**Kitchen island: product brief**

**Who and why**
- For households whose kitchen has floor space but too little worktop and storage. People work at it from both long sides, and it is seen from all round.
- It joins our range of dark brown dining chairs with cane seats, and must look as if it belongs with them.

**What it must hold**
- A cutlery tray, 400 × 350 × 60 mm, reached from either long side. It comes out at least 280 mm towards the user.
- Closed storage in the middle, reached from both long sides, for pots up to 350 mm across and 240 mm high, on two levels.
- Open storage at both ends for bowls up to 180 mm across.

**Size and mass**
- Footprint when closed: at most 1150 × 680 mm, handles included.
- Worktop within 50 mm of the neighbouring 900 mm counters.
- At most 90 kg.

**Loads and use**
- 80 kg on the top; 12 kg on each shelf, with less than 1 mm of sag; 4 kg in the cutlery tray.
- Two people move it by lifting under the top's edge: 600 N at one end.
- No tipping under a 100 N sideways push at the top edge, with everything open and the rest empty.
- Nothing takes more than 25 N to open or move.
- A 150 N jerk must not pull the cutlery out onto the floor.
- Once opened, the closed storage leaves nothing more than 100 mm out into the aisle on that side.

**Environment**
- Heated kitchen, 35 to 70 % humidity, splashes and damp cloths.

**Delivery**
- Cartons no bigger than 1200 × 700 × 250 mm.
- Two people put it together at home with one socket spanner and a screwdriver.

**Volume and cost**
- 300 a year, in batches.
- Works cost at most 650 euros, with all tooling written off over the first year.

## Design

**What the brief comes down to**

Three demands shape the island: cutlery that comes out on both sides, a frame that travels in cartons yet can be lifted by its top, and timber that moves with kitchen humidity. Tooling is shared by only 300 islands, so a 15,000 euro mould would add 50 euros to each. I therefore use stock sheet, moulded timber and bought fittings.

**1. Three boards held apart by posts**

The top is 1041 × 610 mm. A deck and a base, each 1027 × 596, lie below it. Four posts stand between base and deck, four short blocks between deck and top frame, and four feet under the base. The worktop comes to 884 mm.

The alternative is a one-piece leg about 840 mm long. Deck and base would then each need a notch some 88 mm wide at every corner, and their load would hang on joints in shear. With stacked pieces the load goes down in compression.

Posts, blocks and feet share one section: eight reeds of 13 mm radius on a 31 mm radius, 88 mm across. One set of moulder cutters serves twelve pieces an island.

**2. Veneered board inside, solid wood at the edges**

A solid mahogany top 610 mm wide would move 4 to 6 mm for a 4 % change in moisture. Veneered MDF hardly moves and costs much less, so the cost aim points the same way. MDF edges swell when wet, so each 22 mm board is glued into a mitred mahogany nosing.

The brief's 80 kg is 785 N; I take 893 N. In the middle of a 914 mm span, the top's MDF alone then sees 893 × 914 / 4 / (560 × 22² / 6) = 4.5 MPa, well under the 20 MPa or so that MDF bears.

**3. One drawer that passes right through**

Two drawers back to back would each be little more than 200 mm deep inside, and the tray needs 350. One drawer through the island is 448 × 434 mm inside, with ends that rise 79 mm above its bottom.

Two-way metal runners would work, but they cost more than nylon tape. The sides slide on 0.5 mm tape with 0.5 mm of play each side. The drawer travels 325 mm either way and then shows 237 mm of its inside beyond the top. The two sides together reach all of it.

At full travel its centre is 37 mm past the deck's bearing edge. Drawer and cutlery weigh about 73 N, so the inner front lifts with 73 × 37 / 210 = 13 N against two kickers, which lie between the long rails of the top frame.

**4. A stop that also lets the drawer out**

A 6 × 40 mm steel pin stands in the top edge of each side and runs in a groove in the kicker. At 325 mm one pin meets the top frame, while the other has passed out through a notch. Lift out the pin that shows, and the drawer can be pushed out the other way. A 150 N jerk on the 6 × 6 mm contact is 4.2 MPa. Ball catches in the bay walls hold the drawer in the middle.

**5. Doors that fold back past the posts**

Sliding doors would open at most half of the 444 mm opening, too little for a 350 mm pot. I use one hinged door on each long side, 480 × 565 mm.

The hinge pin stands 16 mm in front of the divider. With the pin level with the divider's edge, the open door's front face would swing about 30 mm behind it and strike the end shelf, whose edge lies only 8 mm back. The door opens 166° until its bottom rail meets a rubber bumper on the post.

A 20 N magnet keeps it shut. At the knob that is 20 × 424.5 / 439.5 = 19 N.

Each door is a 15 mm MDF panel in a mahogany frame. The panel sits 4 mm in from the frame's back, which leaves room for the knob screw's head.

**6. Lifting without relying on the cams**

Hands bear on a mitred mahogany frame under the top. Two screws hold it to each block, one from each rail. If the end rail's own two screws take all of the 600 N, each carries 300 N, 32 mm deep and backed by glue. M8 hanger bolts carry the pull on into the posts. Cam locks are there to draw the dividers and end shelves tight, not to lift.

**7. Cane that matches the chairs**

Rattan webbing covers aprons, drawer fronts and doors. Its cut edges run about 4 mm under mitred beads or into the door frame. Cane binding is wound round the heads of posts and feet.

**How each family is made**

- **Top, deck, base, dividers, shelves, door panels:** veneered MDF, routed and drilled. Dowel holes are 8 mm in 18 mm edges. Bay walls are 18 mm MDF.
- **Nosings, top frame, door frames, beads:** mahogany, moulded or routed, then mitred. Every profile is constant along its strip, apart from the rounded corners of nosings and top frame and the notches for the stop pins.
- **Posts, blocks, feet:** mahogany from the reeded stick, crosscut and bored. Valleys keep a 2.5 mm radius for the cutter.
- **Aprons:** mahogany, tenoned. They are 115 mm high in a 116 mm space, so they can swell.
- **Drawer:** mahogany sides and ends with mortise and tenon, and a 6 mm plywood bottom in grooves.
- **Knobs:** turned from brass bar, tapped M4.
- **Bought:** webbing, cane, edge banding, tape, hinges, catches, cams, bolts, dowels, screws, glides.
- **Finish:** dark brown stain under lacquer.

**Order of assembly**

At the factory:
1. Glue nosings to boards, and weave and beads to aprons and drawer fronts. Glue up the doors.
2. Build deck, blocks, bay walls, aprons, top frame and kickers into one apron frame.
3. Glue up the drawer and screw on its fronts.

At home:
1. Bolt posts and feet to the base.
2. Join each end shelf to its divider, lower the pair so that the divider's dowels enter the base and the shelf lands on the posts' pins, and screw up through the base.
3. Lower the apron frame on, tighten four nuts through the top frame and turn the cams.
4. Fix the top with ten screws from below, using a stubby screwdriver: the deck lies only 116 mm under the top frame.
5. Fit shelf and doors. Slide in the drawer with one stop pin, then drop in the other.

**Check against the brief**

- **Footprint:** met, 1041 × 610 mm; the knobs stay under the top.
- **Height:** met, 884 mm.
- **Mass:** met. About 100 litres of board and timber at 0.7 kg/l is 70 kg, plus fittings; I allow 78 kg.
- **Tray and travel:** met, 448 × 434 × 79 mm and 325 mm.
- **Pots:** met, 276 mm clear on both levels, 262 mm under the door catches, and a 444 mm opening.
- **Bowls:** met, end shelves 217 mm deep.
- **80 kg on top:** met by the sum above; a load test should confirm it.
- **Shelves:** met by the three shelves, open for the base. The widest shelf sags 5 × 150 × 442³ / (384 × 2500 × 221,600) = 0.3 mm under 150 N. Under 12 kg that is 0.24 mm, and creep in MDF takes it to about 0.24 × 3.25 = 0.8 mm. The base, which is the cabinet's floor, spans 914 mm between its feet. Alone it would sag 5 × 118 × 914³ / (384 × 2500 × 528,900) = 0.9 mm at once and 2.9 mm with creep, which is too much. The dividers hang it partly from the deck, but also bring load from the shelves; unless a sum for both boards together with every shelf loaded, and then a test, gives less than 1 mm, the base needs a rail or a foot under its middle.
- **Lifting:** to be tested. The end rail's two screws may see 300 N each, and they enter end grain.
- **Tipping:** met. With door and loaded drawer out, (640 × 273 − 34 × 225 − 73 × 52) / 884 = 185 N.
- **25 N to open or move:** met by the doors at 19 N, to be tested for the drawer. At a friction of 0.25 it runs at 18 N, rising to (73 + 2 × 13) × 0.25 = 25 N at full travel, which leaves no margin. With 5 N springs in the ball catches I estimate 31 N to leave them. They therefore have 2 N springs, which should give 18 + 13 × 2 / 5 = 23 N but mark the middle less clearly. The island can't be released until the loaded drawer's pull is measured, at the catches and at full travel, since the friction is assumed.
- **150 N jerk:** to be tested. The frame sees 4.2 MPa; I estimate 6 MPa in the pin's hole in the drawer side.
- **Aisle:** met, 77 mm. The open door does stand about 200 mm past the island's end.
- **Humidity and splashes:** to be tested. The end shelves' corners, cut round the posts, have no edging and rely on their finish.
- **Cartons:** met. The apron frame is the bulkiest unit at 1027 × 596 × 191 mm, fittings included.
- **Home assembly:** to be tested. Retightening the upper nuts means taking the top off.
- **Cost:** not costed, so the 650 euros stay open until material, bought parts, labour and a 300th of the tooling are added up, which must happen before release. Veneered MDF, one reeded section, nylon tape and the absence of moulds serve it.

design.py (build123d, millimetres) builds the pieces and their assembly, and ends with product, the parts list, where each made piece names the folder of its shop programs. Its other words: bodies: what moves as one, the first standing still; joins: how the copies of a body hold; joints: a tree, each at 0 in the pose drawn; holds_by: the pair that keeps a setting, or hand, or load; flexible: thin and springy; stops: copies that meet at the end of a range; followers: pushed along until they touch; order: each copy with the way it comes from, and how far; show: about six seconds of the product at work; carries: the load of its use; yearly: how many are made in a year; spec: the ratings, loads, sizes and flows of such a product; aside: pushed off its place meanwhile. Part 1 of 2:

FILE: design.py
"""Kitchen island with reeded posts, rattan panels, a two-way drawer and a door on each long side."""
from collections import namedtuple
from math import acos, asin, atan2, cos, degrees, hypot

from build123d import *


# Layers, from the floor up
GLIDE_H, FOOT_H, POST_H, APRON_H = 6, 108, 570, 116
SLAB, BOARD = 22, 18
Z_BASE = GLIDE_H + FOOT_H
Z_POST = Z_BASE + SLAB
Z_MID, Z_DECK = Z_POST + POST_H / 2, Z_POST + POST_H
Z_BAY = Z_DECK + SLAB
Z_APRON, Z_SUB = Z_BAY + APRON_H / 2, Z_BAY + APRON_H
Z_TOP = Z_SUB + BOARD

# Top, deck and base: veneered boards, each let into a mitred nosing of solid wood
TOP_L, TOP_W, DECK_L, DECK_W, CORNER_R = 1041, 610, 1027, 596, 45
NOSE_R, STEP, SEAM = 10, 1.5, 14
NOSING_W, LAP = 25, 8

# Sub-top: a mitred frame of solid wood, with a kicker over each side of the drawer
SUB_CORNER_R, OVOLO_R, QUIRK = 38, 12, 3
SUB_W, KICKER_W, TRACK_W, TRACK_H = 75, 60, 12, 8
KICKER_L = DECK_W - 2 * SUB_W

# Posts, blocks and feet
POST_X, POST_Y = 457, 242
REEDS, REED_R, REED_AT, FOOT_EASE = 8, 13, 31, 3
VALLEY_R = 2.5  # the cutter's radius stays between the reeds
POST_R = REED_AT + REED_R
PEEL_W, PEEL_T, TURNS = 4, 1.5, 6

# Aprons, drawer bay and weave
BAY, APRON_T, BEAD, BEAD_H, BEAD_R = 480, 17, 10, 8, 4
COVER = 5  # a bead's rebate over the cut edge of the weave
SHOULDER, TENON_L, TENON_T, MORTISE, WALL_REBATE = 38, 18, 8, 18.5, 6
APRON_W = APRON_H - 1  # room under the sub-top for the solid aprons to swell
INSET = APRON_T - TENON_T / 2  # from the middle of a block to the back of an apron
BACK_Y = POST_Y - INSET
SHORT_L, END_L = POST_X - SHOULDER - BAY / 2, 2 * (POST_Y - SHOULDER)
WALL_X, WALL_L = (BAY + BOARD) / 2, 2 * (BACK_Y + WALL_REBATE)
STRAND, STRAND_GAP, STAKE, ARCH_R, WEAVE_T, WEAVE_BACK, WEAVE_PLAY = 2.8, 0.6, 24, 125, 3.5, 0.8, 1.5

# Dividers and shelves
DIVIDER_X, DIVIDER_W, LIPPING, EASE = (BAY - BOARD) / 2, 476, 24, 1.5
CORE_W = DIVIDER_W - 2 * LIPPING
TONGUE_L, TONGUE_T, GROOVE, FIT = 5, 6, 5.5, 0.2
SHELF_W, SHELF_L, END_SHELF_L = 460, BAY - 2 * BOARD - 2, POST_X - BAY / 2
EDGING_T = 2
SCRIBE, SCRIBE_R = 0.8, 6  # play between an end shelf and the reeds
EDGING_L = 2 * (POST_Y - POST_R - 1)
PEG_D, PEG_L, PEG_Y, PEG_PITCH, PEG_SEAT = 5, 16, 180, 32, 6.35
PEG_Z = -BOARD / 2

# Doors
DOOR_GAP, DOOR_T, FRAME, OUTER_R, INNER_R, DOOR_OPEN = 2.5, 28, 18, 8, 4, 62
DOOR_W, DOOR_H = BAY, POST_H - 2 * DOOR_GAP
PANEL_W, PANEL_H = DOOR_W - 2 * FRAME, DOOR_H - 2 * FRAME
PANEL_T, PANEL_Z = 15, 4  # set in from the frame's back
PANEL_FACE = PANEL_Z + PANEL_T
SLOT_Z, SLOT_W = PANEL_FACE + (WEAVE_T - TONGUE_T) / 2, TONGUE_T + WEAVE_T + FIT  # one groove takes tongue and weave
KNOB_X = DOOR_W / 2 - 45
HINGE_L, KNUCKLE_R, HINGE_GAP, HINGE_Z = 50, 4, 4, 200
LEAF_W, LEAF_T, LEAF_HOLE, LEAF_PITCH, HINGE_PIN = 16, 1.8, 8, 32, 4
CRANK = 16  # the hinge pin stands so far before the divider that the door's heel clears the end shelf
PIN_OUT = KNUCKLE_R + 0.5  # the door's edge runs clear of the knuckles
DOOR_Y = DIVIDER_W / 2 + HINGE_GAP
PIVOT = Vector(-BAY / 2 - PIN_OUT, -DIVIDER_W / 2 - CRANK, Z_MID)
CATCH_X, CATCH_L, CATCH_W, CATCH_H, CATCH_PITCH = 180, 45, 16, 14, 30
CATCH_Y = DOOR_Y - LEAF_T - CATCH_W / 2
BUMPER_R, BUMPER_Z = 4, Z_POST + DOOR_GAP + (OUTER_R + FRAME - INNER_R) / 2
# A door opens until its bottom rail meets the bumper on the post beside it.
TO_BUMPER = (POST_X + PIVOT.X, POST_Y + POST_R + PIVOT.Y)
DOOR_SWING = degrees(atan2(*TO_BUMPER) + acos((HINGE_GAP + DOOR_T - CRANK + BUMPER_R) / hypot(*TO_BUMPER)))

# Drawer
DRAWER_W, FRONT_H, SIDE_H, SIDE_T, BOX_END_H, BOX_END_T, RIM_R, DRAWER_OUT = BAY - 2, 112, 108, 15, 98, 12, 3, 320
SIDE_L, FRONT_Z = 2 * BACK_Y, FRONT_H / 2 + 1
BOX_TENON_L, BOX_TENON_W, BOX_TENON_T, BOX_MORTISE, BOTTOM_T, BOTTOM_Z = 7, 60, 6, 7.5, 6, 16
INSIDE_W, INSIDE_L = DRAWER_W - 2 * SIDE_T, SIDE_L - 2 * BOX_END_T
BOTTOM_W, BOTTOM_L = INSIDE_W + 2 * TONGUE_L, INSIDE_L + 2 * TONGUE_L
TAPE_T, TAPE_UP, KICKER_TAPE_W = 0.5, 35, 19  # glide tape round the foot of each side and under each kicker
# A pin in each side runs under a kicker and meets the sub-top; lifted out, it lets the drawer go.
STOP_D, STOP_L, STOP_IN, STOP_AT = 6, 40, 26.5, 105
TRACK_X, DRAWER_TRAVEL = (DRAWER_W - SIDE_T) / 2, STOP_AT + (KICKER_L - STOP_D) / 2
# A ball catch in each bay wall drops into a dimple in the side when both fronts lie flush.
BARREL_D, BARREL_L, BALL_D, BALL_OUT, DIMPLE_D, DIMPLE_Z = 10, 14, 8, 2, 5, 28

# Knob
KNOB_R, RIM, DOME_R, HEAD_Z, NECK_R, ROSE_R, ROSE_H, FLARE, COVE_R = 15, 4, 26, 19, 4.5, 7, 6, 3, 2
KNOB_THREAD, TAP_DRILL, KNOB_TAP, KNOB_DRILL = 4, 3.3, 11, 15  # M4 knob screw

# Knock-down fittings
DOWEL_D, DOWEL_L, DOWEL_FACE, LONG_DOWEL = 8, 30, 12, 60
DOWEL_EDGE, DOWEL_END = DOWEL_L - DOWEL_FACE, (LONG_DOWEL - SLAB) / 2
FIX_Y, DOWEL_Y, LOCATOR = 140, 108, 18
BLOCK_SCREW, TOP_SCREW_X, TOP_SCREW_Y, TOP_SCREW_IN = 22, 350, 120, 30
CAM_D, CAM_DEPTH, CAM_AT, CAM_PIN_D, CAM_PILOT = 15, 14, 34, 7, 3.5  # 15 mm cam lock at 34 from the edge
STUD_D, STUD_L, STUD_IN, WEB, WASHER_T, LOCK_T, NUT_BORE = 8, 140, 50, 55, 1.6, 0.5, 22  # M8 hanger bolts in the posts' ends

X, Y, Z = Vector(1, 0, 0), Vector(0, 1, 0), Vector(0, 0, 1)
DIAGONAL = (X + Y).normalized()
BOTH = (1, -1)
ON_FLOOR = (Align.CENTER, Align.CENTER, Align.MIN)
FROM_LEFT = (Align.MIN, Align.CENTER, Align.MIN)
FROM_BELOW = (Align.CENTER, Align.MIN, Align.MIN)


def corners(z, out=0):
    return [(i * (POST_X + out), j * (POST_Y + out), z) for i in BOTH for j in BOTH]


def four(x, y, z):
    return [(i * x, j * y, z) for i in BOTH for j in BOTH]


# Hole tables, each in its piece's own axes
Holes = namedtuple("Holes", "name d depth along at sink", defaults=[0])
TOP_HOLES = [Holes("screw pilots", 2.8, 18, Z, four(DECK_L / 2 - TOP_SCREW_IN, TOP_SCREW_Y, 0)
                   + [(i * TOP_SCREW_X, j * (DECK_W / 2 - TOP_SCREW_IN), 0) for i in (1, 0, -1) for j in BOTH])]


def sub_top_holes(post, inside, screws):
    """Screws down into two blocks, screws up into the top, and a way to the blocks' nuts."""
    return [Holes("block screws", 4.5, BOARD, -Z, [(i * (post - BLOCK_SCREW), inside - BLOCK_SCREW, BOARD) for i in BOTH], 8),
            Holes("top screws", 4.5, BOARD, Z, [(x, TOP_SCREW_IN, 0) for x in screws], 8),
            Holes("the socket", NUT_BORE, BOARD, -Z, [(i * post, inside, BOARD) for i in BOTH])]


SUB_TOP_HOLES = sub_top_holes(POST_X, DECK_W / 2 - POST_Y, (TOP_SCREW_X, 0, -TOP_SCREW_X))
SUB_END_HOLES = sub_top_holes(POST_Y, DECK_L / 2 - POST_X, (TOP_SCREW_Y, -TOP_SCREW_Y))
KICKER_SCREWS = Holes("bay wall screws", 4.5, BOARD, -Z, [(i * DOWEL_Y, TRACK_X - WALL_X, BOARD) for i in BOTH], 8)
SLAB_HOLES = [
    Holes("post studs", 9, SLAB, Z, corners(0)),
    Holes("post dowels", DOWEL_D, SLAB, Z, corners(0, LOCATOR))]
BASE_SCREWS = Holes("divider screws", 4.5, SLAB, Z, [(i * DIVIDER_X, j * FIX_Y, 0) for i in BOTH for j in (1, 0, -1)], 8)
DECK_SCREWS = Holes("bay wall screws", 4.5, SLAB, Z, four(WALL_X, DOWEL_Y, 0), 8)
CATCH_PILOTS = Holes("catch pilots", 2, 13, Z, [(i * (CATCH_X + j * CATCH_PITCH / 2), -i * CATCH_Y, 0) for i in BOTH for j in BOTH])
BASE_HOLES = SLAB_HOLES + [BASE_SCREWS, Holes("divider dowels", DOWEL_D, DOWEL_FACE + 1, -Z, four(DIVIDER_X, DOWEL_Y, SLAB))]
DECK_HOLES = SLAB_HOLES + [
    Holes("divider dowels", DOWEL_D, DOWEL_FACE + 1, Z, four(DIVIDER_X, DOWEL_Y, 0)),
    Holes("cam pin pilots", CAM_PILOT, 12, Z, four(DIVIDER_X, FIX_Y, 0)), CATCH_PILOTS, DECK_SCREWS]
POST_HOLES = [
    Holes("lower stud", 5.5, STUD_IN + 2, Z, [(0, 0, 0)]),
    Holes("upper stud", 5.5, STUD_IN + 2, -Z, [(0, 0, POST_H)]),
    Holes("lower dowel", DOWEL_D, DOWEL_END + 1, Z, [(LOCATOR, LOCATOR, 0)]),
    Holes("upper dowel", DOWEL_D, DOWEL_END + 1, -Z, [(LOCATOR, LOCATOR, POST_H)]),
    Holes("shelf pin", PEG_D, PEG_L / 2, DIAGONAL, [Z * (POST_H / 2 + PEG_Z) - DIAGONAL * POST_R])]
FOOT_HOLES = [
    Holes("nut", NUT_BORE, FOOT_H - WEB, Z, [(0, 0, 0)]),
    Holes("stud", 9, WEB + 1, -Z, [(0, 0, FOOT_H)]),
    Holes("dowel", DOWEL_D, DOWEL_END + 1, -Z, [(LOCATOR, LOCATOR, FOOT_H)]),
    Holes("glide pilots", 2.8, 18, Z, [pad.position for pad in PolarLocations(REED_AT, 4)])]
BLOCK_HOLES = [
    Holes("nut", NUT_BORE, APRON_H - WEB, -Z, [(0, 0, APRON_H)]),
    Holes("stud", 9, WEB + 1, Z, [(0, 0, 0)]),
    Holes("lower dowel", DOWEL_D, DOWEL_END + 1, Z, [(LOCATOR, LOCATOR, 0)]),
    Holes("screw pilots", 2.8, 34, -Z, [(i * BLOCK_SCREW, -i * BLOCK_SCREW, APRON_H) for i in BOTH])]
WALL_HOLES = [
    Holes("ball catch", BARREL_D + 0.1, BARREL_L, Z, [(0, TAPE_T + DIMPLE_Z - APRON_H / 2, 0)]),
    *[Holes("screw pilots", 2.8, 34, -Y * j, [(i * DOWEL_Y, j * APRON_H / 2, BOARD / 2) for i in BOTH]) for j in BOTH]]
DIVIDER_HOLES = [
    Holes("cams", CAM_D, CAM_DEPTH, Z, [(i * FIX_Y, POST_H / 2 - CAM_AT, 0) for i in BOTH]),
    Holes("cam pins", 8, CAM_AT, -Y, [(i * FIX_Y, POST_H / 2, BOARD / 2) for i in BOTH]),
    Holes("shelf pins", PEG_D, PEG_L / 2, Z, [(i * PEG_Y, PEG_Z + j * PEG_PITCH, 0) for i in BOTH for j in (1, 0, -1)]),
    Holes("cam pin pilots", CAM_PILOT, 12, -Z, [(i * FIX_Y, 0, BOARD) for i in BOTH]),
    Holes("shelf dowels", DOWEL_D, DOWEL_FACE + 1, -Z, [(i * DOWEL_Y, 0, BOARD) for i in BOTH]),
    Holes("screw pilots", 2.8, 30, Y, [(i * FIX_Y, -POST_H / 2, BOARD / 2) for i in (1, 0, -1)]),
    *[Holes("dowels", DOWEL_D, DOWEL_EDGE + 1, -Y * j, [(i * DOWEL_Y, j * POST_H / 2, BOARD / 2) for i in BOTH]) for j in BOTH]]
END_SHELF_HOLES = [
    Holes("cams", CAM_D, CAM_DEPTH, Z, [(CAM_AT, j * FIX_Y, 0) for j in BOTH]),
    Holes("cam pins", 8, CAM_AT, X, [(0, j * FIX_Y, BOARD / 2) for j in BOTH]),
    Holes("divider dowels", DOWEL_D, DOWEL_EDGE + 1, X, [(0, j * DOWEL_Y, BOARD / 2) for j in BOTH]),
    Holes("pin seats", PEG_L + 2, PEG_D / 2, Z, [Vector(END_SHELF_L, j * POST_Y) - Vector(1, j).normalized() * POST_R for j in BOTH])]
HINGE_HOLES = [i * HINGE_Z + j * LEAF_PITCH / 2 for i in BOTH for j in BOTH]
LIPPING_PILOTS = Holes("hinge pilots", 2, 16, -Z, [(x, LEAF_HOLE - BOARD / 2, LIPPING) for x in HINGE_HOLES])
STILE_PILOTS = Holes("hinge pilots", 2, 16, Z, [(x, LEAF_HOLE, 0) for x in HINGE_HOLES])
RAIL_PILOTS = Holes("strike pilots", 2, 16, Z, [(i * CATCH_PITCH / 2 - CATCH_X, LEAF_HOLE, 0) for i in BOTH])
PANEL_HOLES = [Holes("knob screw", 4.5, PANEL_T, Z, [(KNOB_X, 0, 0)])]
FRONT_SCREWS = four(190, 28, 0)
FRONT_HOLES = [Holes("knob screw", 4.5, APRON_T, Z, [(0, 0, 0)]), Holes("screw pilots", 2.5, 14, Z, FRONT_SCREWS)]
BOX_END_HOLES = [
    Holes("knob screw", 4.5, BOX_END_T, -Z, [(0, FRONT_Z, BOX_END_T)]),
    Holes("front screws", 4, BOX_END_T, -Z, [(x, FRONT_Z + y, BOX_END_T) for x, y, _ in FRONT_SCREWS], 7)]
DIMPLE = Holes("ball catch", DIMPLE_D, 2, Z, [(0, DIMPLE_Z, 0)])
STOP_HOLE = Holes("stop pin", STOP_D + 0.1, STOP_IN, -Y, [(STOP_AT, SIDE_H, SIDE_T / 2)])


def mouths(holes):
    return [Plane(at, z_dir=-holes.along).location for at in holes.at]


def drill(table):
    """Drills a hole table into the part that is being built."""
    for holes in table:
        with Locations(*mouths(holes)):
            if holes.sink:
                CounterSinkHole(holes.d / 2, holes.sink / 2, holes.depth, 90)
            else:
                Hole(holes.d / 2, holes.depth)


def mitre(length):
    """Mitres both ends of the strip that is being built; its outer edge lies on y = 0."""
    for i in BOTH:
        split(bisect_by=Plane((i * length / 2, 0, 0), z_dir=(-i, -1, 0)))


def slab(length, width, holes):
    """A veneered board, rebated to lie in its nosing."""
    with BuildPart() as p:
        Box(length - 2 * NOSING_W, width - 2 * NOSING_W, SLAB - LAP, align=ON_FLOOR)
        with BuildSketch(Plane.XY.offset(SLAB - LAP)):
            RectangleRounded(length - 2 * SEAM, width - 2 * SEAM, CORNER_R - SEAM)
        extrude(amount=LAP)
        drill(holes)
    return p.part


def make_top():
    return slab(TOP_L, TOP_W, TOP_HOLES)


def make_deck():
    return slab(DECK_L, DECK_W, DECK_HOLES)


def make_base():
    return slab(DECK_L, DECK_W, BASE_HOLES)


def rim(length, radius, inset, z):
    """A round-cornered square with one edge on y = 0, drawn in by inset."""
    with BuildSketch(Plane((0, length / 2, z))) as s:
        RectangleRounded(length - 2 * inset, length - 2 * inset, radius - inset)
    return s.sketch


def nosing(length):
    """One side of a board's stepped bullnose."""
    with BuildPart() as p:
        extrude(rim(length, CORNER_R, 0, 0), amount=SLAB - STEP)
        fillet(p.edges().filter_by(Plane.XY), NOSE_R)
        extrude(rim(length, CORNER_R, NOSE_R, SLAB - STEP), amount=STEP)
        extrude(rim(length, CORNER_R, SEAM, SLAB - LAP), amount=LAP, mode=Mode.SUBTRACT)
        Box(length, NOSING_W, SLAB, align=FROM_BELOW, mode=Mode.INTERSECT)
        mitre(length)
    return p.part


def make_top_nosing():
    return nosing(TOP_L)


def make_top_end_nosing():
    return nosing(TOP_W)


def make_nosing():
    return nosing(DECK_L)


def make_end_nosing():
    return nosing(DECK_W)


def ovolo(length, holes):
    """One side of the moulded frame under the top."""
    with BuildPart() as p:
        extrude(rim(length, SUB_CORNER_R, 0, QUIRK), amount=BOARD - QUIRK)
        fillet(p.edges().group_by(Axis.Z)[0], OVOLO_R)
        extrude(rim(length, SUB_CORNER_R, OVOLO_R, 0), amount=QUIRK)
        Box(length, SUB_W, BOARD, align=FROM_BELOW, mode=Mode.INTERSECT)
        mitre(length)
        drill(holes)
    return p.part


def make_sub_top():
    with BuildPart() as p:
        add(ovolo(DECK_L, SUB_TOP_HOLES))
        with Locations((TRACK_X, 0, 0)):  # lets one stop pin pass
            Box(TRACK_W, SUB_W, TRACK_H, align=FROM_BELOW, mode=Mode.SUBTRACT)
    return p.part


def make_sub_top_end():
    return ovolo(DECK_W, SUB_END_HOLES)


def make_kicker():
    """Keeps the drawer from tipping; a stop pin runs in its groove."""
    with BuildPart() as p:
        Box(KICKER_L, KICKER_W, BOARD, align=ON_FLOOR)
        Box(KICKER_L, TRACK_W, TRACK_H, align=ON_FLOOR, mode=Mode.SUBTRACT)
        drill([KICKER_SCREWS])
    return p.part


def reeded_section(play=0, valley=VALLEY_R):
    with BuildSketch() as s:
        Circle(REED_AT)
        with PolarLocations(REED_AT, REEDS):
            with Locations(Rot(Z=180)):
                Circle(REED_R + play)
        fillet(s.vertices(), valley)
    return s.sketch


def reeded(height, holes):
    with BuildPart() as p:
        extrude(reeded_section(), amount=height, dir=Z)
        drill(holes)
    return p.part


def make_post():
    return reeded(POST_H, POST_HOLES)


def make_foot():
    with BuildPart() as p:
        add(reeded(FOOT_H, FOOT_HOLES))
        fillet(p.faces().sort_by(Axis.Z)[0].outer_wire().edges(), FOOT_EASE)
    return p.part


def make_corner_block():
    with BuildPart() as p:
        add(reeded(APRON_H, BLOCK_HOLES))
        with PolarLocations(SHOULDER, 2, 180, 180):  # flats and mortises for the aprons
            Box(REED_R, 2 * REED_R, APRON_H, align=FROM_LEFT, mode=Mode.SUBTRACT)
            Box(2 * MORTISE, TENON_T + FIT, APRON_H, align=ON_FLOOR, mode=Mode.SUBTRACT)
    return p.part


def make_short_apron():
    with BuildPart() as p:
        Box(SHORT_L, APRON_W, APRON_T, align=ON_FLOOR)
        with Locations((SHORT_L / 2, 0, APRON_T - TENON_T)):
            Box(TENON_L, APRON_W, TENON_T, align=FROM_LEFT)
        with Locations((-SHORT_L / 2, 0, 0)):
            Box(BOARD + FIT, APRON_W, WALL_REBATE, align=FROM_LEFT, mode=Mode.SUBTRACT)
    return p.part


def make_end_apron():
    with BuildPart() as p:
        Box(END_L, APRON_W, APRON_T, align=ON_FLOOR)
        with Locations((0, 0, APRON_T - TENON_T)):
            Box(END_L + 2 * TENON_L, APRON_W, TENON_T, align=ON_FLOOR)
    return p.part


def bead_section():
    with BuildSketch() as s:
        Rectangle(BEAD, BEAD_H, align=Align.MIN)
        fillet(s.vertices().group_by(Axis.Y)[-1], BEAD_R)
        with Locations((BEAD - COVER, 0)):
            Rectangle(COVER, WEAVE_T, align=Align.MIN, mode=Mode.SUBTRACT)
    return s.sketch


def bead(length):
    """One mitred side of the border that holds a woven panel down."""
    with BuildPart() as p:
        extrude(Plane.YZ * bead_section(), amount=length / 2, both=True)
        mitre(length)
    return p.part


def make_short_bead():
    return bead(SHORT_L)


def make_end_bead():
    return bead(END_L)


def make_apron_upright():
    return bead(APRON_W)


def make_drawer_bead():
    return bead(DRAWER_W)


def make_drawer_upright():
    return bead(FRONT_H)


def make_bay_wall():
    with BuildPart() as p:
        Box(WALL_L, APRON_H, BOARD, align=ON_FLOOR)
        drill(WALL_HOLES)
    return p.part


def make_divider():
    with BuildPart() as p:
        Box(CORE_W, POST_H, BOARD, align=ON_FLOOR)
        with Locations((0, 0, BOARD / 2)):
            Box(CORE_W + 2 * TONGUE_L, POST_H, TONGUE_T)
        drill(DIVIDER_HOLES)
    return p.part


def make_lipping(holes=()):
    """The solid edge of a divider, grooved for its tongue."""
    with BuildPart() as p:
        Box(POST_H, BOARD, LIPPING, align=ON_FLOOR)
        fillet(p.edges().filter_by(Axis.X).group_by(Axis.Z)[-1], EASE)
        Box(POST_H, TONGUE_T + FIT, GROOVE, align=ON_FLOOR, mode=Mode.SUBTRACT)
        drill(holes)
    return p.part


def make_hinge_lipping():
    return make_lipping([LIPPING_PILOTS])

def end_shelf_outline():
    """Its outer corners are scribed to the reeds of two posts."""
    with BuildSketch() as s:
        Rectangle(END_SHELF_L - EDGING_T, SHELF_W - 2 * EDGING_T, align=(Align.MIN, Align.CENTER))
        with Locations(*[(END_SHELF_L, j * POST_Y) for j in BOTH]):
            add(reeded_section(SCRIBE, SCRIBE_R), mode=Mode.SUBTRACT)
    return s.sketch


def make_end_shelf():
    with BuildPart() as p:
        extrude(end_shelf_outline(), amount=BOARD, dir=Z)
        drill(END_SHELF_HOLES)
    return p.part


PEG_SEATS, PEG_SEAT_L = four(SHELF_L / 2, PEG_Y, 0), PEG_L + 2


def make_cabinet_shelf():
    with BuildPart() as p:
        Box(SHELF_L, SHELF_W - 2 * EDGING_T, BOARD, align=ON_FLOOR)
        with BuildSketch():  # seats that keep it on its pins
            with Locations(*PEG_SEATS):
                SlotOverall(PEG_SEAT_L, PEG_SEAT)
        extrude(amount=PEG_D / 2, mode=Mode.SUBTRACT)
    return p.part


def door_moulding(length, holes=()):
    """One mitred side of a door's frame; its outer edge lies on y = 0."""
    with BuildPart() as p:
        with BuildSketch(Plane.YZ) as s:
            Rectangle(FRAME, DOOR_T, align=Align.MIN)
            fillet(s.vertices().sort_by_distance((0, DOOR_T))[0], OUTER_R)
            fillet(s.vertices().sort_by_distance((FRAME, DOOR_T))[0], INNER_R)
            with Locations((FRAME, SLOT_Z)):
                Rectangle(2 * GROOVE, SLOT_W, mode=Mode.SUBTRACT)
        extrude(amount=length / 2, both=True)
        mitre(length)
        drill(holes)
    return p.part


def make_hinge_stile():
    return door_moulding(DOOR_H, [STILE_PILOTS])


def make_knob_stile():
    return door_moulding(DOOR_H)


def make_top_rail():
    return door_moulding(DOOR_W, [RAIL_PILOTS])


def make_bottom_rail():
    return door_moulding(DOOR_W)


def make_door_panel():
    with BuildPart() as p:
        Box(PANEL_W, PANEL_H, PANEL_T, align=ON_FLOOR)
        with Locations((0, 0, PANEL_T - TONGUE_T)):
            Box(PANEL_W + 2 * TONGUE_L, PANEL_H + 2 * TONGUE_L, TONGUE_T, align=ON_FLOOR)
        drill(PANEL_HOLES)
    return p.part


def make_drawer_front():
    with BuildPart() as p:
        Box(DRAWER_W, FRONT_H, APRON_T, align=ON_FLOOR)
        drill(FRONT_HOLES)
    return p.part


BOX_MORTISES = [(i * (INSIDE_L + BOX_TENON_T) / 2, FRONT_Z, SIDE_T) for i in BOTH]
BOX_MORTISE_W = BOX_TENON_T + FIT


def make_drawer_side():
    with BuildPart() as p:
        Box(SIDE_L, SIDE_H, SIDE_T, align=FROM_BELOW)
        fillet(p.edges().filter_by(Axis.X).group_by(Axis.Y)[-1], RIM_R)
        with Locations((0, BOTTOM_Z, SIDE_T)):
            Box(SIDE_L, BOTTOM_T + FIT, 2 * GROOVE, mode=Mode.SUBTRACT)
        with BuildSketch(*[Plane(at) for at in BOX_MORTISES]):
            SlotCenterToCenter(BOX_TENON_W, BOX_MORTISE_W, rotation=90)
        extrude(amount=-BOX_MORTISE, mode=Mode.SUBTRACT)
        drill([DIMPLE, STOP_HOLE])
    return p.part


def make_drawer_end():
    with BuildPart() as p:
        Box(INSIDE_W, BOX_END_H, BOX_END_T, align=FROM_BELOW)
        fillet(p.edges().group_by(Axis.Z)[-1].sort_by(Axis.Y)[-1], RIM_R)
        with Locations((0, BOTTOM_Z, BOX_END_T)):
            Box(INSIDE_W, BOTTOM_T + FIT, 2 * GROOVE, mode=Mode.SUBTRACT)
        with Locations((0, FRONT_Z, BOX_END_T - BOX_TENON_T)):
            Box(INSIDE_W + 2 * BOX_TENON_L, BOX_TENON_W, BOX_TENON_T, align=ON_FLOOR)
        drill(BOX_END_HOLES)
    return p.part


def make_drawer_bottom():
    with BuildPart() as p:
        Box(BOTTOM_W, BOTTOM_L, BOTTOM_T, align=ON_FLOOR)
    return p.part


def knob_profile():
    """Half the knob: a lens-shaped head on a neck and a rose."""
    reach = (DOME_R - RIM) * cos(asin((KNOB_R - RIM) / (DOME_R - RIM)))
    with BuildSketch() as s:
        with Locations((0, HEAD_Z - reach)):
            Circle(DOME_R)
        with Locations((0, HEAD_Z + reach)):
            Circle(DOME_R, mode=Mode.INTERSECT)
        fillet(s.vertices(), RIM)
        Rectangle(NECK_R, HEAD_Z, align=Align.MIN)
        Polygon((0, 0), (ROSE_R, 0), (ROSE_R, ROSE_H), (NECK_R, ROSE_H + FLARE), align=None)
        split(bisect_by=Plane.YZ)
        fillet(s.vertices().group_by(Axis.X)[1], COVE_R)
    return s.sketch


def make_knob():
    with BuildPart() as p:
        revolve(Plane.XZ * knob_profile(), Axis.Z)
        Hole(KNOB_THREAD / 2, KNOB_TAP)
        Hole(TAP_DRILL / 2, KNOB_DRILL)
    return p.part


def make_webbing(length, height, knob_x=None):
    """Bought rattan webbing, cut to run in under the border of that opening: each strand rises over every second stake."""
    length, height = [size + 2 * COVER - WEAVE_PLAY for size in (length, height)]
    rows, waves = int(height / STRAND), int(length / STAKE / 2) + 2
    strands = []
    for shift in (0, 1):
        with BuildPart() as strand:
            with BuildSketch(Plane.XZ):
                with Locations((0, WEAVE_T - ARCH_R)), GridLocations(2 * STAKE, 0, waves + shift, 1):
                    Circle(ARCH_R)
                Rectangle(length, WEAVE_T, align=(Align.CENTER, Align.MIN), mode=Mode.INTERSECT)
            extrude(amount=(STRAND - STRAND_GAP) / 2, both=True)
        strands.append(strand.part)
    with BuildPart() as p:
        Box(length, height, WEAVE_BACK, align=ON_FLOOR)
        add([Pos(Y=(row - (rows - 1) / 2) * STRAND) * strands[row % 2] for row in range(rows)])
        if knob_x is not None:
            with Locations((knob_x, 0, 0)):
                Hole(ROSE_R + FIT, 2 * WEAVE_T)
    return p.part


def make_binding():
    """Bought rattan peel, wound taut over the reeds."""
    with BuildPart() as turn:
        with BuildSketch():
            RegularPolygon(REED_AT, REEDS)
            offset(amount=REED_R + PEEL_T)
        extrude(amount=PEEL_W / 2, both=True, taper=14)
        with BuildSketch():
            RegularPolygon(REED_AT, REEDS)
            offset(amount=REED_R)
        extrude(amount=PEEL_W / 2, both=True, mode=Mode.SUBTRACT)
    with BuildPart() as p:
        with Locations(*[(0, 0, -(k + 0.5) * PEEL_W) for k in range(TURNS)]):
            add(turn.part)
    return p.part


def make_edging(length):
    """Bought edge banding of solid wood, trimmed and eased on its shelf."""
    with BuildPart() as p:
        Box(length, BOARD, EDGING_T, align=ON_FLOOR)
        fillet(p.edges().filter_by(Axis.X).group_by(Axis.Z)[-1], EASE)
    return p.part


def make_side_tape():
    """Bought glide tape, folded round the lower edge of a drawer side."""
    with BuildPart() as p:
        with Locations((0, -TAPE_T, -TAPE_T)):
            Box(SIDE_L, TAPE_UP + TAPE_T, TAPE_T, align=FROM_BELOW)
            Box(SIDE_L, TAPE_T, SIDE_T, align=FROM_BELOW)
        with Locations(*DIMPLE.at):
            Hole(DIMPLE_D / 2, TAPE_T)
    return p.part


def make_kicker_tape():
    with BuildPart() as p:
        Box(KICKER_L, KICKER_TAPE_W, TAPE_T, align=ON_FLOOR)
    return p.part


def make_barrel():
    """The fixed half of a bought ball catch; its lip keeps the ball in."""
    with BuildPart() as p:
        add(make_round((BARREL_D, -BARREL_L, 0)))
        with Locations((0, 0, BALL_OUT - BALL_D / 2)):
            Sphere(BALL_D / 2, mode=Mode.SUBTRACT)
            Hole(BALL_D / 2 + 0.05, BALL_OUT + BALL_D / 2)
    return p.part


def make_ball():
    with BuildPart() as p:
        Sphere(BALL_D / 2)
    return p.part


def make_bumper():
    """A bought rubber dome, stuck on the crest of a reed."""
    with BuildPart() as p:
        Sphere(BUMPER_R)
        with Locations((0, 0, -REED_R)):
            Cylinder(REED_R, 4 * BUMPER_R, rotation=(90, 0, 0), mode=Mode.SUBTRACT)
    return p.part


def make_round(*steps, bore=0):
    """A bought round part, from (diameter, from, to) along z."""
    with BuildPart() as p:
        for d, z0, z1 in steps:
            with Locations((0, 0, z0)):
                Cylinder(d / 2, z1 - z0, align=ON_FLOOR)
        if bore:
            Hole(bore / 2)
    return p.part


def make_nut():
    with BuildPart() as p:
        with BuildSketch():
            RegularPolygon(13 / 2, 6, major_radius=False)
        extrude(amount=6.8)
        Hole(STUD_D / 2)
    return p.part


def make_wood_screw(d, length):
    with BuildPart() as p:
        with BuildSketch(Plane.XZ):
            Polygon((0, 0), (0, -length), (d / 2, 1.2 * d - length), (d / 2, -d / 2), (d, 0), align=None)
        revolve()
    return p.part


def make_cam():
    with BuildPart() as p:
        with BuildSketch(Plane.YZ.offset(BOARD / 2)):
            Circle(CAM_D / 2 - 0.05)
        extrude(amount=-CAM_DEPTH)
        with Locations((BOARD / 2, 0, 0)):
            Box(4, 1.2, 9, mode=Mode.SUBTRACT)
        with Locations((0, 0, -CAM_D / 2)):
            Hole(CAM_PIN_D / 2, CAM_D / 2 + 1)
    return p.part


def make_leaf(side):
    """Half a bought cranked hinge: side 1 is on the divider, side -1 is on the door."""
    pitch = HINGE_L / 5
    own, other = ((-2, 0, 2), (-1, 1))[::side]
    x, y = PIN_OUT - (HINGE_GAP if side > 0 else LEAF_T), leaf_face(side) + side * LEAF_T / 2
    with BuildPart() as p:
        with BuildSketch():
            with Locations((x, y)):
                Rectangle(PIN_OUT + LEAF_W - x, LEAF_T, align=(Align.MIN, Align.CENTER))
                Rectangle(LEAF_T, y, align=(Align.MIN, Align.MAX))
        extrude(amount=HINGE_L / 2, both=True)
        with Locations(*[(0, 0, k * pitch) for k in own]):
            Cylinder(KNUCKLE_R, pitch)
        with Locations(*[(0, 0, k * pitch) for k in other]):
            Cylinder(KNUCKLE_R + 0.5, pitch + 0.1, mode=Mode.SUBTRACT)
        Hole(HINGE_PIN / 2)
        drill([Holes("screws", 3.2, LEAF_T, Y * side, leaf_holes(side), 6)])
    return p.part


def leaf_face(side):
    return CRANK - LEAF_T if side > 0 else CRANK - HINGE_GAP + LEAF_T


def leaf_holes(side):
    return [(PIN_OUT + LEAF_HOLE, leaf_face(side), j * LEAF_PITCH / 2) for j in BOTH]


def make_catch_part(width, height):
    """The body or the strike of a bought magnetic catch, by its outside."""
    with BuildPart() as p:
        Box(CATCH_L, width, height, align=ON_FLOOR)
        fillet(p.edges().filter_by(Axis.Z), 2)
        drill([Holes("screws", 3.2, height, -Z, [(i * CATCH_PITCH / 2, 0, height) for i in BOTH], 6)])
    return p.part


def place(at, x_dir, z_dir):
    return Plane(at, x_dir=x_dir, z_dir=z_dir).location


def twice(*places):
    """The island is the same after half a turn."""
    return [Rot(Z=half) * at for half in (0, 180) for at in places]


def along(width, *middles):
    """The two long sides of a mitred frame about each middle."""
    return [at * side for at in middles for side in twice(Pos(Y=-width / 2))]


def across(length, *middles):
    return along(length, *[at * Rot(Z=90) for at in middles])


if __name__ == "__main__":
    posts = twice(Pos(POST_X, POST_Y), Pos(POST_X, -POST_Y) * Rot(Z=-90))
    flip = Rot(X=180)
    seats = [at * seat for seat in (Pos(Z=Z_BASE - WEB) * flip, Pos(Z=Z_BAY + WEB)) for at in posts]
    shorts = twice(*[place((i * (BAY + SHORT_L) / 2, -BACK_Y, Z_BAY + APRON_W / 2), X * i, -Y) for i in BOTH])
    ends = twice(place((POST_X - INSET, 0, Z_BAY + APRON_W / 2), Y, X))
    base, deck, sub_top, top = [Pos(Z=z) for z in (Z_BASE, Z_DECK, Z_SUB, Z_TOP)]
    rails = [(at, SUB_TOP_HOLES) for at in along(DECK_W, sub_top)] + [(at, SUB_END_HOLES) for at in across(DECK_L, sub_top)]
    kickers = twice(place((TRACK_X, 0, Z_SUB), Y, Z))
    seams = [(BAY / 2, Z_MID, -Z, X), (DIVIDER_X, Z_DECK, -X, -Z), (DIVIDER_X, Z_POST, X, Z)]
    cams = [at for x, z, face, way in seams[:2] for at in twice(*[place((x, j * FIX_Y, z), face, way) for j in BOTH])]
    dowels = [at for x, z, face, way in seams for at in twice(*[place((x, j * DOWEL_Y, z), face, way) for j in BOTH])]
    locators = [at * Pos(LOCATOR, LOCATOR, z - DOWEL_END) for z in (Z_BASE, Z_DECK) for at in posts]
    pegs = [place(at, Y, X) for at in four(BAY / 2 - BOARD, PEG_Y, Z_MID + PEG_Z)]
    pegs += [at * place(Z * (Z_MID + PEG_Z) - DIAGONAL * POST_R, Z, DIAGONAL) for at in posts]
    edge_y = SHELF_W / 2 - EDGING_T
    pivots = twice(Pos(PIVOT))
    swung = [pivots[0] * Rot(Z=-DOOR_OPEN), pivots[1]]
    doors = [at * place((PIN_OUT + DOOR_W / 2, CRANK - HINGE_GAP, 0), X, -Y) for at in swung]
    leaves = {side: [at * Pos(Z=j * HINGE_Z) for at in axes for j in BOTH] for side, axes in ((1, pivots), (-1, swung))}
    strikes = [at * Pos(CATCH_X, DOOR_H / 2 - LEAF_HOLE) * flip for at in doors]
    catches = twice(Pos(CATCH_X, -CATCH_Y, Z_DECK) * flip)
    drawer = Pos(0, DRAWER_OUT, Z_BAY + TAPE_T)
    sides = [drawer * at for at in twice(place((DRAWER_W / 2, 0, 0), -Y, -X))]
    barrels = twice(place((BAY / 2, 0, Z_BAY + TAPE_T + DIMPLE_Z), Y, -X))
    fronts = [drawer * at for at in twice(place((0, -SIDE_L / 2, FRONT_Z), X, -Y))]
    knob_seats = [at * Pos(KNOB_X, 0, PANEL_Z) * flip for at in doors] + [at * flip * Pos(Z=BOX_END_T) for at in fronts]
    short_faces, end_faces, front_faces = [[at * Pos(Z=APRON_T) for at in boards] for boards in (shorts, ends, fronts)]
    carcass_screws = [at * hole for at, holes in ((base, BASE_SCREWS), (deck, DECK_SCREWS), *[(at, table[0]) for at, table in rails],
                                                  *[(at, KICKER_SCREWS) for at in kickers]) for hole in mouths(holes)]

    def copies(piece, places, then=Pos()):
        return [at * then * piece for at in places]

    small_screw = make_wood_screw(3, 16)
    assembly = Compound(children=[
        base * make_base(),  # Base-1
        deck * make_deck(),  # Deck-1
        top * make_top(),  # Top-1
        *copies(make_nosing(), along(DECK_W, base, deck)),  # Nosing
        *copies(make_end_nosing(), across(DECK_L, base, deck)),  # End nosing
        *copies(make_top_nosing(), along(TOP_W, top)),  # Top nosing
        *copies(make_top_end_nosing(), across(TOP_L, top)),  # Top end nosing
        *copies(make_sub_top(), along(DECK_W, sub_top)),  # Sub top
        *copies(make_sub_top_end(), across(DECK_L, sub_top)),  # Sub top end
        *copies(make_kicker(), kickers),  # Kicker
        *copies(make_foot(), posts, Pos(Z=GLIDE_H)),  # Foot
        *copies(make_post(), posts, Pos(Z=Z_POST)),  # Post
        *copies(make_corner_block(), posts, Pos(Z=Z_BAY)),  # Corner block
        *copies(make_short_apron(), shorts),  # Short apron
        *copies(make_end_apron(), ends),  # End apron
        *copies(make_bay_wall(), twice(place((BAY / 2, 0, Z_APRON), Y, X))),  # Bay wall
        *copies(make_divider(), twice(place((BAY / 2 - BOARD, 0, Z_MID), Y, X))),  # Divider
        *copies(make_lipping(), twice(place((DIVIDER_X, -CORE_W / 2, Z_MID), Z, -Y))),  # Lipping
        *copies(make_hinge_lipping(), twice(place((DIVIDER_X, CORE_W / 2, Z_MID), -Z, Y))),  # Hinge lipping
        *copies(make_end_shelf(), twice(Pos(BAY / 2, 0, Z_MID - BOARD / 2))),  # End shelf
        Pos(Z=Z_MID + PEG_Z) * make_cabinet_shelf(),  # Cabinet shelf-1
        *copies(make_door_panel(), doors, Pos(Z=PANEL_Z)),  # Door panel
        *copies(make_hinge_stile(), doors, Pos(X=-DOOR_W / 2) * Rot(Z=-90)),  # Hinge stile
        *copies(make_knob_stile(), doors, Pos(X=DOOR_W / 2) * Rot(Z=90)),  # Knob stile
        *copies(make_top_rail(), doors, Pos(Y=DOOR_H / 2) * Rot(Z=180)),  # Top rail
        *copies(make_bottom_rail(), doors, Pos(Y=-DOOR_H / 2)),  # Bottom rail
        drawer * Pos(Z=BOTTOM_Z - BOTTOM_T / 2) * make_drawer_bottom(),  # Drawer bottom-1
        *copies(make_drawer_side(), sides),  # Drawer side
        *copies(make_drawer_end(), fronts, Pos(Y=-FRONT_Z) * Rot(Y=180)),  # Drawer end
        *copies(make_drawer_front(), fronts),  # Drawer front
        *copies(make_short_bead(), along(APRON_W, *short_faces)),  # Short bead
        *copies(make_end_bead(), along(APRON_W, *end_faces)),  # End bead
        *copies(make_apron_upright(), across(SHORT_L, *short_faces) + across(END_L, *end_faces)),  # Apron upright
        *copies(make_drawer_bead(), along(FRONT_H, *front_faces)),  # Drawer bead
        *copies(make_drawer_upright(), across(DRAWER_W, *front_faces)),  # Drawer upright
        *copies(make_knob(), [at * Pos(KNOB_X, 0, PANEL_FACE) for at in doors] + front_faces),  # Knob
        *copies(make_webbing(SHORT_L - 2 * BEAD, APRON_W - 2 * BEAD), short_faces),  # Short inlay
        *copies(make_webbing(END_L - 2 * BEAD, APRON_W - 2 * BEAD), end_faces),  # End inlay
        *copies(make_webbing(DRAWER_W - 2 * BEAD, FRONT_H - 2 * BEAD, 0), front_faces),  # Drawer inlay
        *copies(make_webbing(PANEL_W, PANEL_H, KNOB_X), doors, Pos(Z=PANEL_FACE)),  # Door inlay
        *copies(make_edging(SHELF_L), twice(place((0, -edge_y, Z_MID), X, -Y))),  # Cabinet edging
        *copies(make_edging(EDGING_L), twice(place((POST_X - EDGING_T, 0, Z_MID), Y, X))),  # End edging
        *copies(make_edging(SHORT_L), twice(*[place(((BAY + SHORT_L) / 2, j * edge_y, Z_MID), X, Y * j) for j in BOTH])),  # Short edging
        *copies(make_side_tape(), sides),  # Side tape
        *copies(make_kicker_tape(), kickers, Pos(0, (KICKER_W - KICKER_TAPE_W) / 2, -TAPE_T)),  # Kicker tape

        *copies(make_round((STOP_D, 0, STOP_L)), sides, mouths(STOP_HOLE)[0] * Pos(Z=-STOP_IN)),  # Stop pin
        *copies(make_barrel(), barrels),  # Catch barrel
        *copies(make_ball(), barrels, Pos(Z=BALL_OUT - BALL_D / 2)),  # Catch ball
        *copies(make_bumper(), twice(place((POST_X, POST_Y + POST_R, BUMPER_Z), X, Y))),  # Bumper
        *copies(make_binding(), [at * Pos(Z=z) for z in (Z_BASE, Z_DECK) for at in posts]),  # Binding
        *copies(make_round((18, 0, GLIDE_H), (4, GLIDE_H, GLIDE_H + 16)), [at * pad for at in posts for pad in PolarLocations(REED_AT, 4)]),  # Glide
        *copies(make_round((STUD_D, -STUD_IN, STUD_L - STUD_IN)), [at * end for end in (Pos(Z=Z_POST) * flip, Pos(Z=Z_DECK)) for at in posts]),  # Hanger bolt
        *copies(make_round((16, 0, WASHER_T), bore=8.4), seats),  # Washer
        *copies(make_round((16, 0, LOCK_T), bore=8.4), seats, Pos(Z=WASHER_T)),  # Lock washer
        *copies(make_nut(), seats, Pos(Z=WASHER_T + LOCK_T)),  # Nut
        *copies(make_round((DOWEL_D - 0.1, -DOWEL_FACE, DOWEL_EDGE)), dowels),  # Dowel
        *copies(make_round((DOWEL_D - 0.1, 0, LONG_DOWEL)), locators),  # Long dowel
        *copies(make_cam(), cams, Pos(Z=CAM_AT)),  # Cam lock
        *copies(make_round((5, -11, 0), (CAM_PIN_D, 0, CAM_AT + 1)), cams),  # Cam pin
        *copies(make_round((PEG_D - 0.15, -PEG_L / 2, PEG_L / 2)), pegs),  # Shelf pin
        *copies(make_leaf(1), leaves[1]),  # Fixed leaf
        *copies(make_leaf(-1), leaves[-1]),  # Door leaf
        *copies(make_round((HINGE_PIN - 0.1, -HINGE_L, 0), (7, 0, 2)), leaves[1], Pos(Z=HINGE_L / 2)),  # Hinge pin
        *copies(make_catch_part(CATCH_W, CATCH_H), catches),  # Catch
        *copies(make_catch_part(CATCH_H, LEAF_T), strikes),  # Strike
        *copies(small_screw, [at * place(hole, X, -Y * side) for side in BOTH for at in leaves[side] for hole in leaf_holes(side)]),  # Hinge screw
        *copies(small_screw, [at * Pos(i * CATCH_PITCH / 2, 0, LEAF_T) for at in strikes for i in BOTH]),  # Strike screw
        *copies(make_wood_screw(3, 25), [at * Pos(i * CATCH_PITCH / 2, 0, CATCH_H) for at in catches for i in BOTH]),  # Catch screw
        *copies(make_wood_screw(4, 50), carcass_screws),  # Carcass screw
        *copies(make_wood_screw(4, 35), [at * hole for at, table in rails for hole in mouths(table[1])]),  # Top screw
        *copies(make_wood_screw(3.5, 25), [at * Pos(hole) for at in fronts for hole in FRONT_SCREWS], flip * Pos(Z=BOX_END_T)),  # Front screw
        *copies(make_round((9, 0, LOCK_T), bore=4.3), knob_seats),  # Knob lock washer
        *copies(make_round((4, -25, 0), (8, 0, 3.1)), knob_seats[:2], Pos(Z=LOCK_T)),  # Door knob screw
        *copies(make_round((4, -35, 0), (8, 0, 3.1)), knob_seats[2:], Pos(Z=LOCK_T)),  # Drawer knob screw
    ])


def some(name, first, last):
    return [f"{name}-{k}" for k in range(first, last + 1)]


def pair(name, k, skip=0):
    """The two copies that belong to half k of the island."""
    return some(name, skip + 2 * k - 1, skip + 2 * k)


def put(names, way=None, travel=100):
    step = {"put": [names] if isinstance(names, str) else names}
    return step if way is None else {**step, "from": list(way), "travel": travel}


def group(name, *steps):
    return {"group": name, "steps": list(steps)}


def edged(board, long, short, k):
    """A board gets its four nosings."""
    return [put(board), *[put(name, way) for name, way in zip(pair(long, k) + pair(short, k), (-Y, Y, X, -X))]]


def leg(n, i, j):
    """A post is fitted out on the bench, stood on the base, and bolted to it through its foot."""
    bumper = [put(f"Bumper-{(n + 1) // 2}", Y * j)] if i == j else []
    return [group(f"post {n}", put(f"Post-{n}"), put([f"Hanger bolt-{n}", f"Long dowel-{n}"], -Z), put(f"Hanger bolt-{n + 4}", Z),
                  {"put": [f"Binding-{n + 4}"], "in_place": "wound"}, put(f"Shelf pin-{n + 4}", -Vector(i, j).normalized()), *bumper),
            group(f"foot {n}", put(f"Foot-{n}"), {"put": [f"Binding-{n}"], "in_place": "wound"}, put(some("Glide", 4 * n - 3, 4 * n), -Z)),
            put(f"@post {n}", Z), *[put(f"{name}{n}", -Z) for name in ("@foot ", "Washer-", "Lock washer-", "Nut-")]]


def end_frame(k, s):
    """A divider and its end shelf go in from the middle, and are let down onto the base and the posts' pins."""
    shelf = group(f"shelf {k}", put(f"End shelf-{k}"), put(f"End edging-{k}", X * s), put(f"Short edging-{2 * k - 1}", Y * s),
                  put(f"Short edging-{2 * k}", -Y * s), put(pair("Cam lock", k), -Z), put(pair("Dowel", k), -X * s))
    return [group(f"end frame {k}", put(f"Divider-{k}"), put(f"Lipping-{k}", -Y * s), put(f"Hinge lipping-{k}", Y * s),
                  put(pair("Cam lock", k, 4), -X * s), put(pair("Dowel", k, 4), Z), put(pair("Dowel", k, 8), -Z),
                  put(pair("Cam pin", k), X * s), shelf, put(f"@shelf {k}", X * s)),
            {"put": [f"@end frame {k}"], "path": [[0, 0, DOWEL_FACE + 3], [-s * 60, 0, 0], [0, 0, Z_DECK]]}]


def woven(board, inlay, beads, out):
    """The weave is glued on its board, and the beads over its edges."""
    return group(board, put(board), put(inlay, out), put(beads[:2], out), put(beads[2:], out))


def door(k, angle):
    """A door is glued up, gets its hinge leaves, and is hung by dropping the pins in."""
    sideways, out = X.rotate(Axis.Z, angle), -Y.rotate(Axis.Z, angle)
    front = -Y if k == 1 else Y
    return [group(
        f"door {k}", put(f"Door panel-{k}"), put(f"Door inlay-{k}", out), put(f"Hinge stile-{k}", -sideways), put(f"Knob stile-{k}", sideways),
        put(f"Top rail-{k}", Z), put(f"Bottom rail-{k}", -Z), put(f"Knob-{k}", out), put(f"Knob lock washer-{k}", -out),
        put([f"Door knob screw-{k}", f"Strike-{k}"], -out), put(pair("Strike screw", k), -out),
        put(pair("Door leaf", k), -out), put(some("Hinge screw", 4 * k + 5, 4 * k + 8), -out)),
        put(pair("Fixed leaf", k), front), put(some("Hinge screw", 4 * k - 3, 4 * k), front),
        {"put": [f"@door {k}"], "path": [list(Z.cross(front) * 10), list(front * 100)]},
        {"put": pair("Hinge pin", k), "path": [[0, 0, HINGE_L + 2], list(front.cross(Z) * 100)]}]


STAIN, RATTAN = "#4b2a18 mahogany", "#5a3420 bamboo"
DOOR_FRAME = ["Hinge stile", "Knob stile", "Top rail", "Bottom rail"]
MADE = {
    "MDF": ["Top", "Deck", "Base", "Bay wall", "Divider", "End shelf", "Cabinet shelf", "Door panel"],
    "mahogany": ["Nosing", "End nosing", "Top nosing", "Top end nosing", "Sub top", "Sub top end", "Kicker",
                 "Post", "Foot", "Corner block", "Short apron", "End apron", "Lipping", "Hinge lipping", *DOOR_FRAME,
                 "Drawer front", "Drawer side", "Drawer end", "Short bead", "End bead", "Apron upright", "Drawer bead", "Drawer upright"],
    "plywood": ["Drawer bottom"]}
EDGED = [("Base-1", "Nosing", "End nosing", 1), ("Deck-1", "Nosing", "End nosing", 2), ("Top-1", "Top nosing", "Top end nosing", 1)]
WOVEN = [  # board, weave, beads, and the way that they face
    *[(f"Short apron-{n}", f"Short inlay-{n}", pair("Short bead", n) + pair("Apron upright", n), out) for n, out in enumerate((-Y, -Y, Y, Y), 1)],
    *[(f"End apron-{k}", f"End inlay-{k}", pair("End bead", k) + pair("Apron upright", k, 8), out) for k, out in ((1, X), (2, -X))],
    *[(f"Drawer front-{k}", f"Drawer inlay-{k}", pair("Drawer bead", k) + pair("Drawer upright", k), out) for k, out in ((1, -Y), (2, Y))]]
SHORT_BLOCKS, SHORT_WALLS = (2, 3, 4, 1), (1, 2, 2, 1)
GLUED = [
    *[(name, board) for board, long, short, k in EDGED for name in pair(long, k) + pair(short, k)],
    *[(name, board) for board, inlay, beads, _ in WOVEN for name in [inlay, *beads]],
    *[joint for n, k in ((1, 1), (2, 1), (3, 2), (4, 2)) for joint in [
        (f"Short apron-{n}", f"Corner block-{SHORT_BLOCKS[n - 1]}"), (f"Short apron-{n}", f"Bay wall-{SHORT_WALLS[n - 1]}"),
        (f"Short apron-{n}", "Deck-1"), (f"End apron-{k}", f"Corner block-{n}"),
        (f"Long dowel-{n}", f"Post-{n}"), (f"Long dowel-{n + 4}", "Deck-1"), (f"Long dowel-{n + 4}", f"Corner block-{n}"),
        (f"Sub top-{k}", f"Corner block-{SHORT_BLOCKS[n - 1]}"), (f"Sub top end-{k}", f"Corner block-{n}"), (f"Short edging-{n}", f"End shelf-{k}"),
        *[(f"Dowel-{n + skip}", f"{board}-{k}") for skip, board in ((0, "End shelf"), (4, "Divider"), (8, "Divider"))]]],
    *[joint for k in (1, 2) for joint in [
        (f"End apron-{k}", "Deck-1"), (f"Bay wall-{k}", "Deck-1"), (f"Kicker-{k}", f"Bay wall-{k}"), (f"Kicker tape-{k}", f"Kicker-{k}"),
        (f"Lipping-{k}", f"Divider-{k}"), (f"Hinge lipping-{k}", f"Divider-{k}"), (f"Bumper-{k}", f"Post-{2 * k - 1}"),
        (f"End edging-{k}", f"End shelf-{k}"), (f"Cabinet edging-{k}", "Cabinet shelf-1"), (f"Catch barrel-{k}", f"Bay wall-{k}"),
        *[(f"{name}-{k}", f"Door panel-{k}") for name in DOOR_FRAME + ["Door inlay"]],
        *[(f"{stile}-{k}", f"{rail}-{k}") for stile in DOOR_FRAME[:2] for rail in DOOR_FRAME[2:]],
        *[(f"Drawer side-{k}", name) for name in ("Drawer end-1", "Drawer end-2", "Drawer bottom-1", f"Side tape-{k}")]]]]
# Cam and pin are one bought set; half a turn of the cam, once its board is home, draws the joint tight
CAM_FITTING = "cam lock fitting 15 with screw-in pin 7 x 34"
BALL_CATCH = "spring ball catch 10 x 14, 2 N"

product = {
    "name": "Kitchen island with reeded posts and rattan panels",
    "yearly": 300,
    "pieces": {
        **{name: {"folder": name.lower().replace(" ", "_"), "material": material, "finish": STAIN} for material, names in MADE.items() for name in names},
        "Knob": {"folder": "knob", "material": "brass C360", "finish": "brass"},
        **{f"{use} inlay": {"bought": f"close-woven rattan webbing off the roll, {use.lower()} cut", "material": "rattan", "finish": RATTAN}
           for use in ("Short", "End", "Drawer", "Door")},
        **{f"{use} edging": {"bought": f"mahogany edge banding 2 mm off the roll, {use.lower()} cut", "material": "mahogany", "finish": STAIN}
           for use in ("Cabinet", "End", "Short")},
        "Side tape": {"bought": "self-adhesive nylon glide tape 50 x 0.5", "material": "PA6", "finish": "clear"},
        "Kicker tape": {"bought": "self-adhesive nylon glide tape 19 x 0.5", "material": "PA6", "finish": "clear"},
        "Stop pin": {"bought": "ISO2338 6x40"},
        "Catch barrel": {"bought": BALL_CATCH, "material": "brass C360", "finish": "brass"},
        "Catch ball": {"bought": BALL_CATCH, "material": "stainless steel 420", "finish": "steel"},
        "Bumper": {"bought": "self-adhesive dome bumper 8 x 4", "material": "rubber", "finish": "clear"},
        "Binding": {"bought": "rattan binding cane, flat band 4 mm", "material": "rattan", "finish": STAIN, "flexible": True},
        "Glide": {"bought": "screw-in furniture glide 18 mm", "material": "PA6", "finish": "grey plastic", "threads": [
            {"male": True, "d": 4, "pitch": -1.8, "from": [0, 0, GLIDE_H], "to": [0, 0, GLIDE_H + 16]}]},  # its stem is steel
        "Hanger bolt": {"bought": "hanger bolt M8 x 140", "material": "cold-heading steel C10C", "finish": "zinc steel", "threads": [
            {"male": True, "d": STUD_D, "pitch": -3.6, "from": [0, 0, 0], "to": [0, 0, -STUD_IN]},
            {"male": True, "d": STUD_D, "pitch": 1.25, "from": [0, 0, 40], "to": [0, 0, STUD_L - STUD_IN]}]},
        "Washer": {"bought": "ISO7089 M8"},
        "Lock washer": {"bought": "DIN137 M8"},
        "Knob lock washer": {"bought": "DIN137 M4"},
        "Nut": {"bought": "ISO4032 M8"},
        "Dowel": {"bought": "beech dowel 8 x 30", "material": "beech", "finish": "beech"},
        "Long dowel": {"bought": "beech dowel 8 x 60", "material": "beech", "finish": "beech"},
        "Cam lock": {"bought": CAM_FITTING, "material": "zinc", "finish": "blackened steel"},
        "Cam pin": {"bought": CAM_FITTING, "material": "cold-heading steel C10C", "finish": "zinc steel", "threads": [
            {"male": True, "d": 5, "pitch": -2, "from": [0, 0, 0], "to": [0, 0, -11]}]},
        "Shelf pin": {"bought": "shelf pin 5 x 16", "material": "brass C360", "finish": "brass"},
        **{name: {"bought": f"cranked loose-pin cabinet hinge 50, crank {CRANK}, {name.lower()}", "material": "steel DC01", "finish": "blackened steel"}
           for name in ("Fixed leaf", "Door leaf", "Hinge pin")},  # one bought hinge, listed in parts since it is fitted apart
        "Catch": {"bought": "magnetic cabinet catch 20 N", "material": "ABS", "finish": "dark brown plastic"},
        "Strike": {"bought": "strike plate for magnetic catch", "material": "steel DC01", "finish": "blackened steel"},
        "Hinge screw": {"bought": "WOOD 3x16"},
        "Strike screw": {"bought": "WOOD 3x16"},
        "Catch screw": {"bought": "WOOD 3x25"},
        "Carcass screw": {"bought": "WOOD 4x50"},
        "Top screw": {"bought": "WOOD 4x35"},
        "Front screw": {"bought": "WOOD 3.5x25"},
        "Door knob screw": {"bought": "ISO7045 M4x25"},
        "Drawer knob screw": {"bought": "ISO7045 M4x35"}},
